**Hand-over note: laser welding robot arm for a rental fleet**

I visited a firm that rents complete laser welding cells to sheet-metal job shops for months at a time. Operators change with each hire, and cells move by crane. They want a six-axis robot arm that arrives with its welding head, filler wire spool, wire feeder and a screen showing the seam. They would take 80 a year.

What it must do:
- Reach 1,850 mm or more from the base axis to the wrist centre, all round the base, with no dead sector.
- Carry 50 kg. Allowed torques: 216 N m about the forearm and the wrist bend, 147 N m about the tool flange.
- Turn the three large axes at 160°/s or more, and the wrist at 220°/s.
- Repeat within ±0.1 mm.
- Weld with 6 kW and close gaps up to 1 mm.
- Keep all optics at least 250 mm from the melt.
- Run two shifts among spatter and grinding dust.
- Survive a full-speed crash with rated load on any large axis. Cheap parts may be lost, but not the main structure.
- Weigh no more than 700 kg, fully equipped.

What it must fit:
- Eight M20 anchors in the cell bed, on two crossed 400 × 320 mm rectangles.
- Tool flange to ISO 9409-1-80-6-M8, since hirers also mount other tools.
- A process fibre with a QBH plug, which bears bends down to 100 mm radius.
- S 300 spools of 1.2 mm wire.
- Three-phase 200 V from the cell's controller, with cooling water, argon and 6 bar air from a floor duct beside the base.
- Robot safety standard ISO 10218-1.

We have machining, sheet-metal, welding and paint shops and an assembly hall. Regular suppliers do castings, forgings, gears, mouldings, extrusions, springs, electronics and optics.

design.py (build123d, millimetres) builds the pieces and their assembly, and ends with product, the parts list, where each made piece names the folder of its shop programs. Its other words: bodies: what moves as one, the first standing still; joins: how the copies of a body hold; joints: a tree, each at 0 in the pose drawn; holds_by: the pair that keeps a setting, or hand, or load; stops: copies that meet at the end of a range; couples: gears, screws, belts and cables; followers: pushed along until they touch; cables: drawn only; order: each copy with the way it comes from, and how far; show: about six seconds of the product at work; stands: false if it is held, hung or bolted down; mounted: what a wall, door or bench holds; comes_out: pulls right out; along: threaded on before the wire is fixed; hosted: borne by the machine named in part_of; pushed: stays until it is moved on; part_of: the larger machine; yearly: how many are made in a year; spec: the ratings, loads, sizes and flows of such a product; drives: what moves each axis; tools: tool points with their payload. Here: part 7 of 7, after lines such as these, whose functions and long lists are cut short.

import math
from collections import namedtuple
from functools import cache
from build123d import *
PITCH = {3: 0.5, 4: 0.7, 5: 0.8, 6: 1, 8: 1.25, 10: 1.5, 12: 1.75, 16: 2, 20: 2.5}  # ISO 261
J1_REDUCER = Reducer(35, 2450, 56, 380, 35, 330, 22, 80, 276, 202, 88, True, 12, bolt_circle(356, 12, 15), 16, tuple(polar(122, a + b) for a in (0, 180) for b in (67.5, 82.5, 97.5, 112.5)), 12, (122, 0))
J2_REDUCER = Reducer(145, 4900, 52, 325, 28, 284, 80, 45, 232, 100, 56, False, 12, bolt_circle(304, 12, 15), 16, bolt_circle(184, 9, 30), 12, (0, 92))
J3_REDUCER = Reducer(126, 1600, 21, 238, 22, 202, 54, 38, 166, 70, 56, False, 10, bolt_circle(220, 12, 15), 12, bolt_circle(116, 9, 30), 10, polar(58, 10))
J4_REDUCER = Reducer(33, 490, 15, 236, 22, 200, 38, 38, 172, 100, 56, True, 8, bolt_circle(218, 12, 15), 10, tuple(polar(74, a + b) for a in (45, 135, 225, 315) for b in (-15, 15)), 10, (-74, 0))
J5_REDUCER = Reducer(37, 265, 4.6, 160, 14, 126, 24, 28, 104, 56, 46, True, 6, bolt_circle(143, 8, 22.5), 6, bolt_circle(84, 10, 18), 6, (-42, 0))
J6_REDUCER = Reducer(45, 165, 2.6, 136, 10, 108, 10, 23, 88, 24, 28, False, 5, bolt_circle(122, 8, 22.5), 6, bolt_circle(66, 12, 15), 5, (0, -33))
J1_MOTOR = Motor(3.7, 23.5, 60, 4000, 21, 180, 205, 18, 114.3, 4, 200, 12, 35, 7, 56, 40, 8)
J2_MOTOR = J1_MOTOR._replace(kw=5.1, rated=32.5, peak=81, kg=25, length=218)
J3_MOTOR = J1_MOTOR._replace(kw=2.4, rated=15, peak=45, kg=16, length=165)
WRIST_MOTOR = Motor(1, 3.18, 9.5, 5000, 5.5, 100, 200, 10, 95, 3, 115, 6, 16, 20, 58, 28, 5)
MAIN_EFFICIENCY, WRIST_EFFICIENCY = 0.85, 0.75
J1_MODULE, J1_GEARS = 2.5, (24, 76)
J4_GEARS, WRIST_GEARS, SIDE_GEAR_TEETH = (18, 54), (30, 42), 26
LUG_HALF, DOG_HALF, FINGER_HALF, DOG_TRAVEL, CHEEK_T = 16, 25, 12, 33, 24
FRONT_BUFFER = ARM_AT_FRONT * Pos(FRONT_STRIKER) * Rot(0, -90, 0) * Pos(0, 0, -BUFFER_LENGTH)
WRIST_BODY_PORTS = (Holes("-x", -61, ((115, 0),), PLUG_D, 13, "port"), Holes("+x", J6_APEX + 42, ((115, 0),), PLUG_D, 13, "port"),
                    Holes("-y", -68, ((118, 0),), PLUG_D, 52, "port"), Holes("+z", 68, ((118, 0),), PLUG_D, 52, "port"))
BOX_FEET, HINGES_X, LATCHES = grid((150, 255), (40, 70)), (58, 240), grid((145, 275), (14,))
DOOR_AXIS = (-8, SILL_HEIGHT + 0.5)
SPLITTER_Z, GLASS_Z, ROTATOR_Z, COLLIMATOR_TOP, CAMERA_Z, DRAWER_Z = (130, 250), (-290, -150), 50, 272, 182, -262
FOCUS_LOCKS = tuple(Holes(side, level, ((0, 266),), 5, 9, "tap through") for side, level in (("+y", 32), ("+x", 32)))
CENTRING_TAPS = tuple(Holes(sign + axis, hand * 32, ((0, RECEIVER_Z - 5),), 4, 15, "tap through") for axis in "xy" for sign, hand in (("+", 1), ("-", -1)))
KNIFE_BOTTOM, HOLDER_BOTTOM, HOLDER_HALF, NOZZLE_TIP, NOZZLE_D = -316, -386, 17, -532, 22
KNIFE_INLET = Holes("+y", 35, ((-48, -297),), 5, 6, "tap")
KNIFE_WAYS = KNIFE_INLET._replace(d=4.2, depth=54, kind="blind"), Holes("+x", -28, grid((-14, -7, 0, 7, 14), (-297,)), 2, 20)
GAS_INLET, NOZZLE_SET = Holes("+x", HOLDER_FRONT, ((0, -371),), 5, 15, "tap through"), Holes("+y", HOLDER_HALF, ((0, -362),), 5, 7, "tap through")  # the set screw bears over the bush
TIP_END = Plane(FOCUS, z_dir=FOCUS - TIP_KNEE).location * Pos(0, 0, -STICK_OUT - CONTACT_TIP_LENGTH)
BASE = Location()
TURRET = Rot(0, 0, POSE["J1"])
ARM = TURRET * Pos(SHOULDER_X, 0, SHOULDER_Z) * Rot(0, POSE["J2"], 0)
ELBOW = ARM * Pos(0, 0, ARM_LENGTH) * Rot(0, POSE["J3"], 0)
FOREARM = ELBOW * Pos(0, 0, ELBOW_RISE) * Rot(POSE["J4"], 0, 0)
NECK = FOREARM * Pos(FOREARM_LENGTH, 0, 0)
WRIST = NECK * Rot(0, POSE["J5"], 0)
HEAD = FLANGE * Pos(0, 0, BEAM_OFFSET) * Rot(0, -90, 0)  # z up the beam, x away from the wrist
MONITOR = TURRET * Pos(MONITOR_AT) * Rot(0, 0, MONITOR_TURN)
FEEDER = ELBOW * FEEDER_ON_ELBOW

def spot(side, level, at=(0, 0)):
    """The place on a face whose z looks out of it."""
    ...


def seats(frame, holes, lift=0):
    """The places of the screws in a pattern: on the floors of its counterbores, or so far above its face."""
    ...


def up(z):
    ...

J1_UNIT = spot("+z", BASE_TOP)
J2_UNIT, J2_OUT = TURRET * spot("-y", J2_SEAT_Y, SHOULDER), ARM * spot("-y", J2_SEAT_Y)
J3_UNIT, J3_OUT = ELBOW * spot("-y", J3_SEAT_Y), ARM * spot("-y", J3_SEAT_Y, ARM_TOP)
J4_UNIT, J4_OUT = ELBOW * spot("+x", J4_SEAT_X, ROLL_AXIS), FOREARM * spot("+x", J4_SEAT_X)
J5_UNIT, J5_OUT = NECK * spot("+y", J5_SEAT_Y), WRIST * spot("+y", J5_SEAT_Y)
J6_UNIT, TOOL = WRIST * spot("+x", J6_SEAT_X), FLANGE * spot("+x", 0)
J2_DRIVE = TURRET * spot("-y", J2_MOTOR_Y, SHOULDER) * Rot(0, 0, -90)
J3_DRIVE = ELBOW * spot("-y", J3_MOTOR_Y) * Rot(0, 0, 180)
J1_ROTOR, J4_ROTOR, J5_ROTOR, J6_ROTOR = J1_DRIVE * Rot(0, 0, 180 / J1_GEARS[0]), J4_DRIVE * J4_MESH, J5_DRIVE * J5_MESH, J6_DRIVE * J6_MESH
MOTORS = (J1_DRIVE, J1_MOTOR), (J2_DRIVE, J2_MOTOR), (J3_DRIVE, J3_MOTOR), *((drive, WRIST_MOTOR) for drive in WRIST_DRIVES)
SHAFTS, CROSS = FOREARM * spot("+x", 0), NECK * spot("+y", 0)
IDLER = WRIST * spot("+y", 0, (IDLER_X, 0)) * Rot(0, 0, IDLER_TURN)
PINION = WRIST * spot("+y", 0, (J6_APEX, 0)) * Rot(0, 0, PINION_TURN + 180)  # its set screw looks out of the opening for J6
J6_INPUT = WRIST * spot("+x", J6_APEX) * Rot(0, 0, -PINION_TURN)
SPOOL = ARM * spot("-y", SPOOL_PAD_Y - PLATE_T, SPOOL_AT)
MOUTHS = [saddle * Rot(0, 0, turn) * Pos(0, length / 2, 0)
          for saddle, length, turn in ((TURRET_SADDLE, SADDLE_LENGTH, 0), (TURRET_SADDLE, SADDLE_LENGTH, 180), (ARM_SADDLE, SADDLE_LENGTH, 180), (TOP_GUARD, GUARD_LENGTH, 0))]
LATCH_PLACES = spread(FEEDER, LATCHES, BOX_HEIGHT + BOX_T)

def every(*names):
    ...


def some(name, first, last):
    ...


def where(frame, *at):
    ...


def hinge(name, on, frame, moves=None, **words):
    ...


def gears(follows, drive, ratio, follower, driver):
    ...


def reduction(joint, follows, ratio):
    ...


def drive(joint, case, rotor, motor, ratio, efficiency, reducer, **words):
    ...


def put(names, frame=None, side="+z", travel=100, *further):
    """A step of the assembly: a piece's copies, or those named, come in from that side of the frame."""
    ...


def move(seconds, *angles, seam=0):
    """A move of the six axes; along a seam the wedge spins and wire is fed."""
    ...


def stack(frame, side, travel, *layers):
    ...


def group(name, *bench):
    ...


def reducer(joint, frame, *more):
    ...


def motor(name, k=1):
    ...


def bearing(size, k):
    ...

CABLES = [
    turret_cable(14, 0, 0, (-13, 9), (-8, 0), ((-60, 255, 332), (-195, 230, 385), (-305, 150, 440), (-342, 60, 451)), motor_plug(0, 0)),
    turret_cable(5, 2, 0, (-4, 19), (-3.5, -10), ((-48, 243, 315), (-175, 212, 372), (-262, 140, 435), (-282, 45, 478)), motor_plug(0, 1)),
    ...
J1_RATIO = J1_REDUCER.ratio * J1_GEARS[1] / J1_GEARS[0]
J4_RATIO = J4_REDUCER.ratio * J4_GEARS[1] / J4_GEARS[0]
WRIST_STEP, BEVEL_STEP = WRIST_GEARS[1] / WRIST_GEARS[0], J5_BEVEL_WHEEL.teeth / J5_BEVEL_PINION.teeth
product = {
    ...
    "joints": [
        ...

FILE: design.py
        hinge("wedge", "head", HEAD * up(ROTATOR_Z)),
        *({**hinge(f"latch {k + 1}", "elbow", place), "type": "screw", "pitch": PITCH[4], "range": [0, 7200], "comes_out": True} for k, place in enumerate(LATCH_PLACES)),
        hinge("door", "elbow", FEEDER * spot("+x", HINGES_X[0], DOOR_AXIS), range=[0, 165], holds_by="hand", after={"latch 1": 7200, "latch 2": 7200}),
    ],
    "stops": [{"joint": "dog", "at": end, "between": ["Stop dog-1", sleeve]} for end, sleeve in zip((-DOG_TRAVEL, DOG_TRAVEL), every("Crush sleeve"))],
    "followers": [{"joint": "dog", "between": ["Stop dog-1", "Turret-1"], "pushed": True}],
    "couples": [
        reduction("J1", "J1 input", -J1_REDUCER.ratio),
        gears("J1 rotor", "J1 input", -J1_GEARS[1] / J1_GEARS[0], "J1 pinion-1", "J1 centre gear-1"),
        reduction("J2", "J2 rotor", J2_REDUCER.ratio),
        reduction("J3", "J3 rotor", -J3_REDUCER.ratio),
        reduction("J4", "J4 input", J4_REDUCER.ratio),
        gears("J4 rotor", "J4 input", -J4_GEARS[1] / J4_GEARS[0], "J4 pinion-1", "J4 gear-1"),
        reduction("J5", "J5 input", J5_REDUCER.ratio),
        gears("J5 shaft", "J5 input", BEVEL_STEP, "J5 bevel pinion-1", "J5 bevel wheel-1"),
        gears("J5 rotor", "J5 shaft", -WRIST_STEP, "Wrist pinion-1", "J5 gear-1"),
        reduction("J6", "J6 input", J6_REDUCER.ratio),
        gears("pinion shaft", "J6 input", -1, "Small mitre gear-1", "Small mitre gear-2"),
        gears("idler", "pinion shaft", -1, "Idler gear-1", "Side gear-2"),
        gears("cross shaft", "idler", -1, "Side gear-1", "Idler gear-1"),
        gears("J6 shaft", "cross shaft", -1, "Mitre gear-1", "Mitre gear-2"),
        gears("J6 rotor", "J6 shaft", -WRIST_STEP, "Wrist pinion-2", "J6 gear-1"),
        gears("J5 rotor with J4", "J4", -WRIST_STEP, "Wrist pinion-1", "J5 gear-1"),
        gears("J6 rotor with J4", "J4", -WRIST_STEP, "Wrist pinion-2", "J6 gear-1"),
        gears("J6 shaft with J5", "J5", -1, "Mitre gear-1", "Mitre gear-2"),
        gears("J6 rotor with J5", "J6 shaft with J5", -WRIST_STEP, "Wrist pinion-2", "J6 gear-1"),
    ],
    "drives": [
        drive("J1", "J1 motor-1", "J1 rotor-1", J1_MOTOR, J1_RATIO, MAIN_EFFICIENCY, J1_REDUCER),
        drive("J2", "J2 motor-1", "J2 rotor-1", J2_MOTOR, J2_REDUCER.ratio, MAIN_EFFICIENCY, J2_REDUCER),
        drive("J3", "J3 motor-1", "J3 rotor-1", J3_MOTOR, J3_REDUCER.ratio, MAIN_EFFICIENCY, J3_REDUCER),
        drive("J4", "Wrist motor-1", "Wrist rotor-1", WRIST_MOTOR, J4_RATIO, WRIST_EFFICIENCY, J4_REDUCER),
        drive("J5", "Wrist motor-2", "Wrist rotor-2", WRIST_MOTOR, WRIST_STEP * BEVEL_STEP * J5_REDUCER.ratio, WRIST_EFFICIENCY, J5_REDUCER, **{"with": "J4"}),
        drive("J6", "Wrist motor-3", "Wrist rotor-3", WRIST_MOTOR, WRIST_STEP * J6_REDUCER.ratio, WRIST_EFFICIENCY, J6_REDUCER, **{"with": "J4"}),  # it turns with J5 too
        {"joint": "feed roll", "by": ["Wire drive-1", "Feed roll-1"], "rated": 2, "peak": 5, "speed": 900},
        {"joint": "wedge", "by": ["Beam rotator-1", "Wedge cell-1"], "rated": 0.08, "peak": 0.2, "speed": 18000},
    ],
    "tools": [{"on": "Tool flange-1", "at": where(TOOL), "payload_kg": 50}],  # the bare arm's rating, of which the head takes 18 kg
    "cables": CABLES,
    "order": [
        put("Base"),
        *stack(BASE, "-x", 130, "Earth terminal-2", "Earth washer-2", "Earth lock washer-2", "Earth screw-2"),
        *stack(BASE, "+z", 120, "Anchor washer", "Anchor bolt", "Pipe seal"),
        *stack(BASE, "+y", 30, "Grease plug-1", "Earth terminal-1", "Earth washer-1", "Earth lock washer-1", "Earth screw-1"),
        group("dog", put("Stop dog"), put("Dog bush", BASE, "+y", 60)),
        *stack(BASE, "+z", 100, "Cradle dowel", "Stop cradle", "Cradle bolt", "Crush sleeve", "@dog"),
        put("Stop rod", BASE, "+y", 290), put("Rod set screw", BASE, "+z", 20),
        reducer("J1", J1_UNIT),
        *stack(BASE, "+z", 120, "@J1 reducer", "J1 case bolt", "J1 centre gear", "Centre gear screw"),
        group("turret", put("Turret"), put("Cable pipe", TURRET, "-z"), put("Blanking screw-1", TURRET, "-y", 20), put("Blanking screw-2", TURRET, "+z", 20)),
        put("@turret", TURRET, "+z", 200),
        put("J1 carrier bolt", TURRET),
        *stack(TURRET, "+z", 50, "Grease plug-2", "Harness clamp-1", "Clamp liner-1", *some("Harness clamp", 2, 4), some("Harness clamp screw", 1, 4), "Buffer stud", "Buffer post", "Buffer-2"),
        put("Buffer-1", TURRET * FRONT_BUFFER, "+z", 30),
        group("J1 drive", put(motor("J1")), put("Large motor key-1", J1_ROTOR, "+x", 20), *stack(J1_ROTOR, "+z", 70, "J1 pinion", "Large end washer", "J1 pinion screw")),
        *stack(TURRET, "+z", 100, "@J1 drive", "J1 motor bolt"),
        reducer("J2", J2_UNIT),
        *stack(TURRET, "-y", 130, "@J2 reducer", "J2 case bolt"),
        group("J2 drive", put(motor("J2")), put("Large motor key-2", J2_DRIVE, "+x", 20)),
        *stack(TURRET, "+y", 80, "Input seal-1", "@J2 drive", "J2 motor bolt", "Grease plug-3", "Post stud", "Cover post"),
        *stack(ARM, "-y", 120, "J2 sun gear screw", "Lower arm", "J2 carrier bolt", some("Grease plug", 4, 5), "Harness clamp-5", "Clamp liner-2", "Harness clamp-6", some("Harness clamp screw", 5, 6)),
        reducer("J3", J3_UNIT),
        reducer("J4", J4_UNIT, *stack(SHAFTS, "-z", 40, "J4 gear", "J4 gear screw", bearing(6005, 1))),
        group("J3 drive", put(motor("J3")), put("Large motor key-3", J3_DRIVE, "+x", 20)),
        group("elbow", put("Elbow housing"),
              *stack(ELBOW, "-y", 110, "@J3 reducer", "J3 case bolt", "Stop post", "Stop pad-1", some("Pad screw", 1, 4)),
              *stack(ELBOW, "+y", 80, "Stop screw", "Input seal-2", "@J3 drive", "J3 motor bolt", some("Grease plug", 6, 7)),
              put("J3 sun gear screw", ELBOW, "-y"),
              *stack(ELBOW, "+x", 100, "@J4 reducer", "J4 case bolt"),
              *stack(ELBOW, "-x", 30, "Grease plug-8", "Plate dowel")),
        put("@elbow", ARM, "+y"),
        put("J3 carrier bolt", ARM, "-y"),
        *stack(FOREARM, "+x", 60, "Forearm", "Neck dowel"),
        *(put(some(name, first, first + 3), FOREARM, "+x", 60, side, 150) for name in ("J4 carrier washer", "J4 carrier bolt") for first, side in ((1, "+z"), (5, "-z"))),
        reducer("J5", J5_UNIT, put("J5 wheel shim", CROSS, "-z", 40), put("J5 input key", CROSS, "+x", 4, "-z", 30), put("J5 bevel wheel", CROSS, "-z", 40)),

        reducer("J6", J6_UNIT, put("Mitre shim-4", J6_INPUT, "-z", 30), put("Small mitre key-2", J6_INPUT, "+x", 3, "-z", 30), put("Small mitre gear-2", J6_INPUT, "-z", 30)),
        group("J5 shaft", put("J5 shaft"), put("Seal ring", SHAFTS), *(put([f"Needle cup-{k}", f"Needle cage-{k}"], SHAFTS, side, 110) for k, side in ((1, "+z"), (2, "-z")))),
        group("bevel pinion", put("J5 bevel pinion"), put(bearing(6901, 1), SHAFTS, "+z", 30)),
        group("cross shaft", put("Cross shaft"), put("Mitre key-2", CROSS, "+x", 10), *stack(CROSS, "-z", 50, "Mitre gear-2", "Mitre shim-2", bearing(6201, 2), "Circlip-2"), put("Gear set screw-3", CROSS, "-x")),
        group("pinion shaft", put("Pinion shaft"), *stack(PINION, "-z", 40, bearing(6201, 6), "Mitre shim-3"), put("Small mitre key-1", PINION, "+x", 20), put(bearing(6201, 5), PINION, "+z", 40)),
        group("idler", put("Idler gear"), *stack(IDLER, "+z", 20, bearing(6201, 4), "Pinion circlip-2")),
        group("wrist body", put("Wrist body"), put("Small mitre gear-1", WRIST, "-y", 17, "+x", 60),
              *stack(WRIST, "+y", 130, "Idler pin", bearing(6201, 3), "@pinion shaft", "Pinion circlip-1", "Spacer"), put("Gear set screw-4", PINION, "-x", 40),
              *(put(plug, WRIST, port.side, 20) for plug, port in zip(some("Grease plug", 11, 14), WRIST_BODY_PORTS)),
              *stack(WRIST, "+x", 50, "@J6 reducer", "J6 case bolt", "Tool flange", "J6 carrier bolt")),
        group("wrist", put("Wrist housing"),
              *stack(NECK, "-x", 120, bearing(6005, 3), bearing(6005, 2), "Neck circlip", "Neck seal", "@J5 shaft"),
              put("J5 pinion shim", NECK, "+x", 30, "+y", 100),
              put("J5 bevel key", NECK, "+y", 4, "+x", 60, "+y", 80),
              put("J6 shaft", NECK, "-x", 950), put("Circlip-1", NECK, "+x", 35, "+y", 100),
              put("@bevel pinion", NECK, "+x", 64, "+y", 100),
              put("Mitre shim-1", NECK, "+x", 30, "+y", 100), put("Mitre key-1", NECK, "+y"), put("Mitre gear-1", NECK, "+x", 30, "+y", 100),
              put(["Gear set screw-1", "Gear set screw-2"], NECK, "-y"),
              *stack(NECK, "+y", 80, "@J5 reducer", "J5 case bolt"),
              put("@wrist body", WRIST, "+y", 8, "+x", 3, "+y", 200), *stack(NECK, "+y", 200, "J5 carrier washer", "J5 carrier bolt"),
              *stack(NECK, "-y", 200, "@cross shaft", "Wrist cover", "Wrist cover screw", some("Grease plug", 9, 10)),
              put("Side key-1", CROSS, "+x", 4, "+z", 30), put("Side key-2", PINION, "+x", 4, "+z", 30),
              *stack(NECK, "+y", 40, "Side gear", "@idler", some("Circlip", 3, 5), "Side cover", "Side cover screw")),
        put("@wrist", FOREARM, "+x", 820),
        *stack(FOREARM, "-x", 40, *every("Neck bolt")),
        put("J5 gear key", SHAFTS, "+x", 4, "-z", 80), put("Circlip-7", SHAFTS, "-z", 50), put("J6 gear key", SHAFTS, "+x", 4, "-z", 40),
        *stack(ELBOW, "-x", 70, "J5 gear", "J5 circlip", "J6 gear", bearing(6201, 1), "Circlip-6", "Motor plate", "Motor plate bolt"),
        *(group(f"J{k + 3} drive", put(motor("Wrist", k)), put(f"Wrist motor key-{k}", rotor, "+x", 20), *stack(rotor, "+z", 70, pinion, f"End washer-{k}", screw))
          for k, rotor, pinion, screw in ((1, J4_ROTOR, "J4 pinion", "J4 pinion screw"), (2, J5_ROTOR, "Wrist pinion-1", "Wrist pinion screw-1"), (3, J6_ROTOR, "Wrist pinion-2", "Wrist pinion screw-2"))),
        *stack(ELBOW, "-x", 110, "@J4 drive", "@J5 drive", "@J6 drive", "Wrist motor bolt", some("Motor plug", 4, 9)),
        *(put([f"Motor plug-{k}", f"Power plug-{k}"], frame, "+x", 20) for k, (frame, _) in enumerate(MOTORS[:3], 1)),
        group("connector plate", put("Connector plate"), *stack(BASE, "-x", 40, every("Base connector", "Arm connector", "Signal connector"), "Connector screw")),
        *stack(BASE, "-x", 80, "@connector plate", "Connector plate screw"),
        group("battery cover", put("Battery cover"), *stack(BASE, "-y", 60, "Standoff", "Battery board", "Board screw", "Battery holder", "Holder screw", "Battery pack")),
        *stack(BASE, "+y", 80, "@battery cover", "Battery cover screw"),
        group("shoulder cover", put("Shoulder cover"), put("Shoulder cover end", TURRET, "+y", 20), *stack(MONITOR, "+z", 30, "Monitor stand", "Stand screw"), put("Stand nut", MONITOR, "-z", 20),
              put(every("Monitor", "Monitor screen"), MONITOR, "+x", 30), put("Monitor screw", MONITOR, "-x", 20)),
        *stack(TURRET, "+y", 320, "@shoulder cover", "Shoulder cover screw"),
        group("hood", put("Motor hood"), *stack(ELBOW, "-y", 20, "Hood side-1", "Hood panel"), put("Hood side-2", ELBOW, "+y", 20), put("Grommet-1", ELBOW, "+z", 20), put("Grommet-2", ELBOW, "-z", 20)),
        put("@hood", ELBOW, "-x", 260),
        put(some("Hood screw", 1, 4), ELBOW, "-y", 20), put(some("Hood screw", 5, 8), ELBOW, "+y", 20),
        *stack(TURRET, "+z", 40, "Outrigger", "Outrigger bolt", "Hose saddle-1", some("Saddle screw", 1, 4), "Dress pack holder"),
        put("Turret fibre holder", TURRET, "-y", 20),
        put(some("Saddle nut", 1, 4), TURRET, "-z", 20),
        *stack(ARM, "-y", 40, "Spool plate", "Hose saddle-2", some("Saddle screw", 9, 12), "Hose guard-1", "Guard screw", "Guide arm", "Guide arm screw", "Wire guide",
               "Elbow bracket", "Elbow bracket screw", "Hose guard-2", some("Saddle screw", 5, 8), every("Hub axle", "Brake hub"), some("Fibre holder", 1, 2)),
        *stack(ARM, "+y", 40, some("Saddle nut", 5, 8), "Wire guide screw", "Spindle screw"),
        *(put(trim, mouth, "+y", 12) for trim, mouth in zip(every("Edge trim"), MOUTHS)),
        *stack(SPOOL, "+z", 130, every("Wire spool", "Filler wire"), "Hub nut"),
        group("feeder", put("Feeder box"), put("Latch nut", FEEDER, "-z", 20), *stack(FEEDER, "+x", 20, "Liner gland", "Box screw-5"), *stack(FEEDER, "-x", 20, "Liner grommet", "Liner nut", "Box nut-5"),
              *stack(FEEDER, "-y", 40, "Feeder sill", every("Hinge", "Hinge leaf")),
              *stack(FEEDER, "-z", 30, "Feeder stand", some("Box screw", 1, 4)), put(some("Box nut", 1, 4), FEEDER, "+z", 80, "-y", 100),
              put(every("Wire drive", "Feed roll"), FEEDER, "-y", 220), put("Drive screw", FEEDER, "+y", 20), *stack(FEEDER, "+z", 200, "Feeder door", "Thumb screw")),
        *stack(ELBOW, "+z", 40, "@feeder", "Feeder bolt", "Hose support", "Support bolt", "Hose saddle-3", "Support screw"),
        put("Junction box", ELBOW, "+z", 120), put("Junction screw", ELBOW, "+y", 20), put("Hose holder", ELBOW, "+y", 20),
        *stack(ELBOW, "-y", 50, "Harness clamp-7", "Clamp liner-3", "Harness clamp-8", some("Harness clamp screw", 7, 8), "Elbow fibre holder-1", some("Pad screw", 5, 6)),
        put("Push-in fitting-3", ARM, "+z", 20), put("Push-in fitting-4", ARM, "-z", 20),
        put(some("Saddle nut", 9, 12), ELBOW, "-z", 20),
        group("collimator", put("Collimator barrel"), *stack(HEAD, "-z", 50, "Collimating lens", "Lens O-ring-1", "Lens ring-1")),
        group("focus barrel", put("Focus barrel"), *stack(HEAD, "+z", 50, "Focus lens", "Lens O-ring-2", "Lens ring-2")),
        group("focus sleeve", put("Focus sleeve"), put("Focus nut", HEAD, "-z", 40), put("Fibre receiver", HEAD, "+z", 20),
              *(put(screw, HEAD, tap.side, 20) for screw, tap in zip(every("Centring screw"), CENTRING_TAPS)), put("Receiver screw", HEAD, "+z", 100)),
        group("lance", put("Wire lance"), put("Lance clamp", HEAD, "-z"), put("Liner union-1", HEAD, "+z", 30), put("Liner union-2", HEAD, "-z", 30), put("Set screw-2", HEAD, "-y", 20)),
        group("wire tip", put("Wire tip"), {**put("Tip clamp"), "along": "Wire tip-1"}, put("Set screw-4", HEAD, "-y", 20), put("Contact tip", HEAD * TIP_END, "+z", 20)),
        group("nozzle", put("Gas nozzle"), *stack(HEAD, "+z", 190, "Nozzle bush", "Beam tube")),
        group("bracket", put("Head bracket"), put(some("Head dowel", 2, 3), HEAD, "+z", 20), put(some("Head dowel", 4, 5), HEAD, "+x", 20)),
        group("head", put("Splitter block"),
              *stack(HEAD, "+z", 100, "Beam splitter", "@collimator", "Collimator screw", "@focus sleeve"),
              *(put(screw, HEAD, lock.side, 20) for screw, lock in zip(some("Set screw", 5, 6), FOCUS_LOCKS)),
              *stack(HEAD, "-z", 120, every("Beam rotator", "Wedge cell"), "@focus barrel", "Rotator screw", "Drawer block", "Air knife", "Knife screw", "Nozzle holder", "Nozzle holder screw", "@nozzle"),
              *stack(HEAD, "+y", 30, "Set screw-1", "Set screw-3", "Push-in fitting-1", some("Push-in fitting", 8, 10)),
              *stack(HEAD, "-x", 140, some("Head dowel", 6, 9), "Head plate", "Block screw", "@bracket", "Head plate bolt", "Sensor switch", "Switch screw"),
              *stack(HEAD, "+x", 100, "Camera", "Camera screw", "Camera housing", every("Glass drawer", "Cover glass"), "Drawer screw", every("Glass monitor", "Gas valve"), "Unit screw", "Push-in fitting-2"),
              put(some("Housing screw", 3, 4), HEAD, "+y", 20),
              *stack(HEAD, "-y", 50, some("Housing screw", 1, 2), some("Push-in fitting", 5, 7), "@wire tip", "Conduit plate", "Conduit plate screw"),
              *stack(HEAD, "-z", 50, "Tip clamp washer", "Tip clamp screw"), put("@lance", HEAD, "+z", 22, "-y", 60),
              *stack(HEAD, "+y", 100, "Conduit elbow", "Head fibre holder"), *stack(HEAD, "-y", 40, "Conduit screw", "Lance clamp screw", "Hose grommet", "Focus cover", "Focus cover screw"),
              *stack(HEAD, "+z", 60, every("Collision sensor", "Sensor plate"), "Bracket bolt"), put("Sensor plug", HEAD, "+x", 10)),
        *stack(TOOL, "+z", 70, "Tool dowel", "Head adapter", "Adapter bolt", "Head dowel-1", "@head", "Sensor bolt", "Spatter shield", "Shield screw"),
        put("Fibre plug", HEAD, "+z", 100),
    ],
    "show": [
        move(1.5, -35, -20, -15, 30, -110, 25),  # lift the head clear
        move(1.5, -10.5, 1.9, -2.8, -4.8, 1.1, -9.9),  # down to the start of the seam
        move(0.8, 0, 0, 0, 0, 0, 0, seam=300),  # weld 600 mm across
        move(0.8, 10.5, 1.9, -2.8, 4.7, -0.3, 10, seam=600),
        move(0.6, 12, -11.2, 15.1, 5.3, -5.2, 10.5, seam=800),  # round the corner, and 200 mm back
        move(0.5, 7.5, -7.4, -3.6, 3.7, 10.2, 8.5),  # lift off
        move(0.7, 0, 0, 0, 0, 0, 0),
    ],
    "stands": False,
    "mounted": ["Base-1"],
    "part_of": "laser welding cell",
    "spec": {
        "grams": 605000,  # the bare arm's 550 kg, and an estimated 55 kg of head, spool, feeder, covers and monitor
        "volts": 200,
        "loads": [{"joint": joint, "newton_metres": allowed} for joint, allowed in (("J4", 216), ("J5", 216), ("J6", 147))],
        "mates": [["Tool flange-1", "PCD 80"]],
        "flows": [{"of": "argon", "bar": 0.05, "in": where(seats(HEAD, GAS_INLET, 12)[0]), "out": where(HEAD, 0, 0, NOZZLE_TIP + 4), "bore": 2},
                  {"of": "air", "bar": 6, "in": where(seats(HEAD, KNIFE_INLET, 12)[0]), "out": where(seats(HEAD, KNIFE_WAYS[1], -2)[2]), "bore": 2}],
    },
}
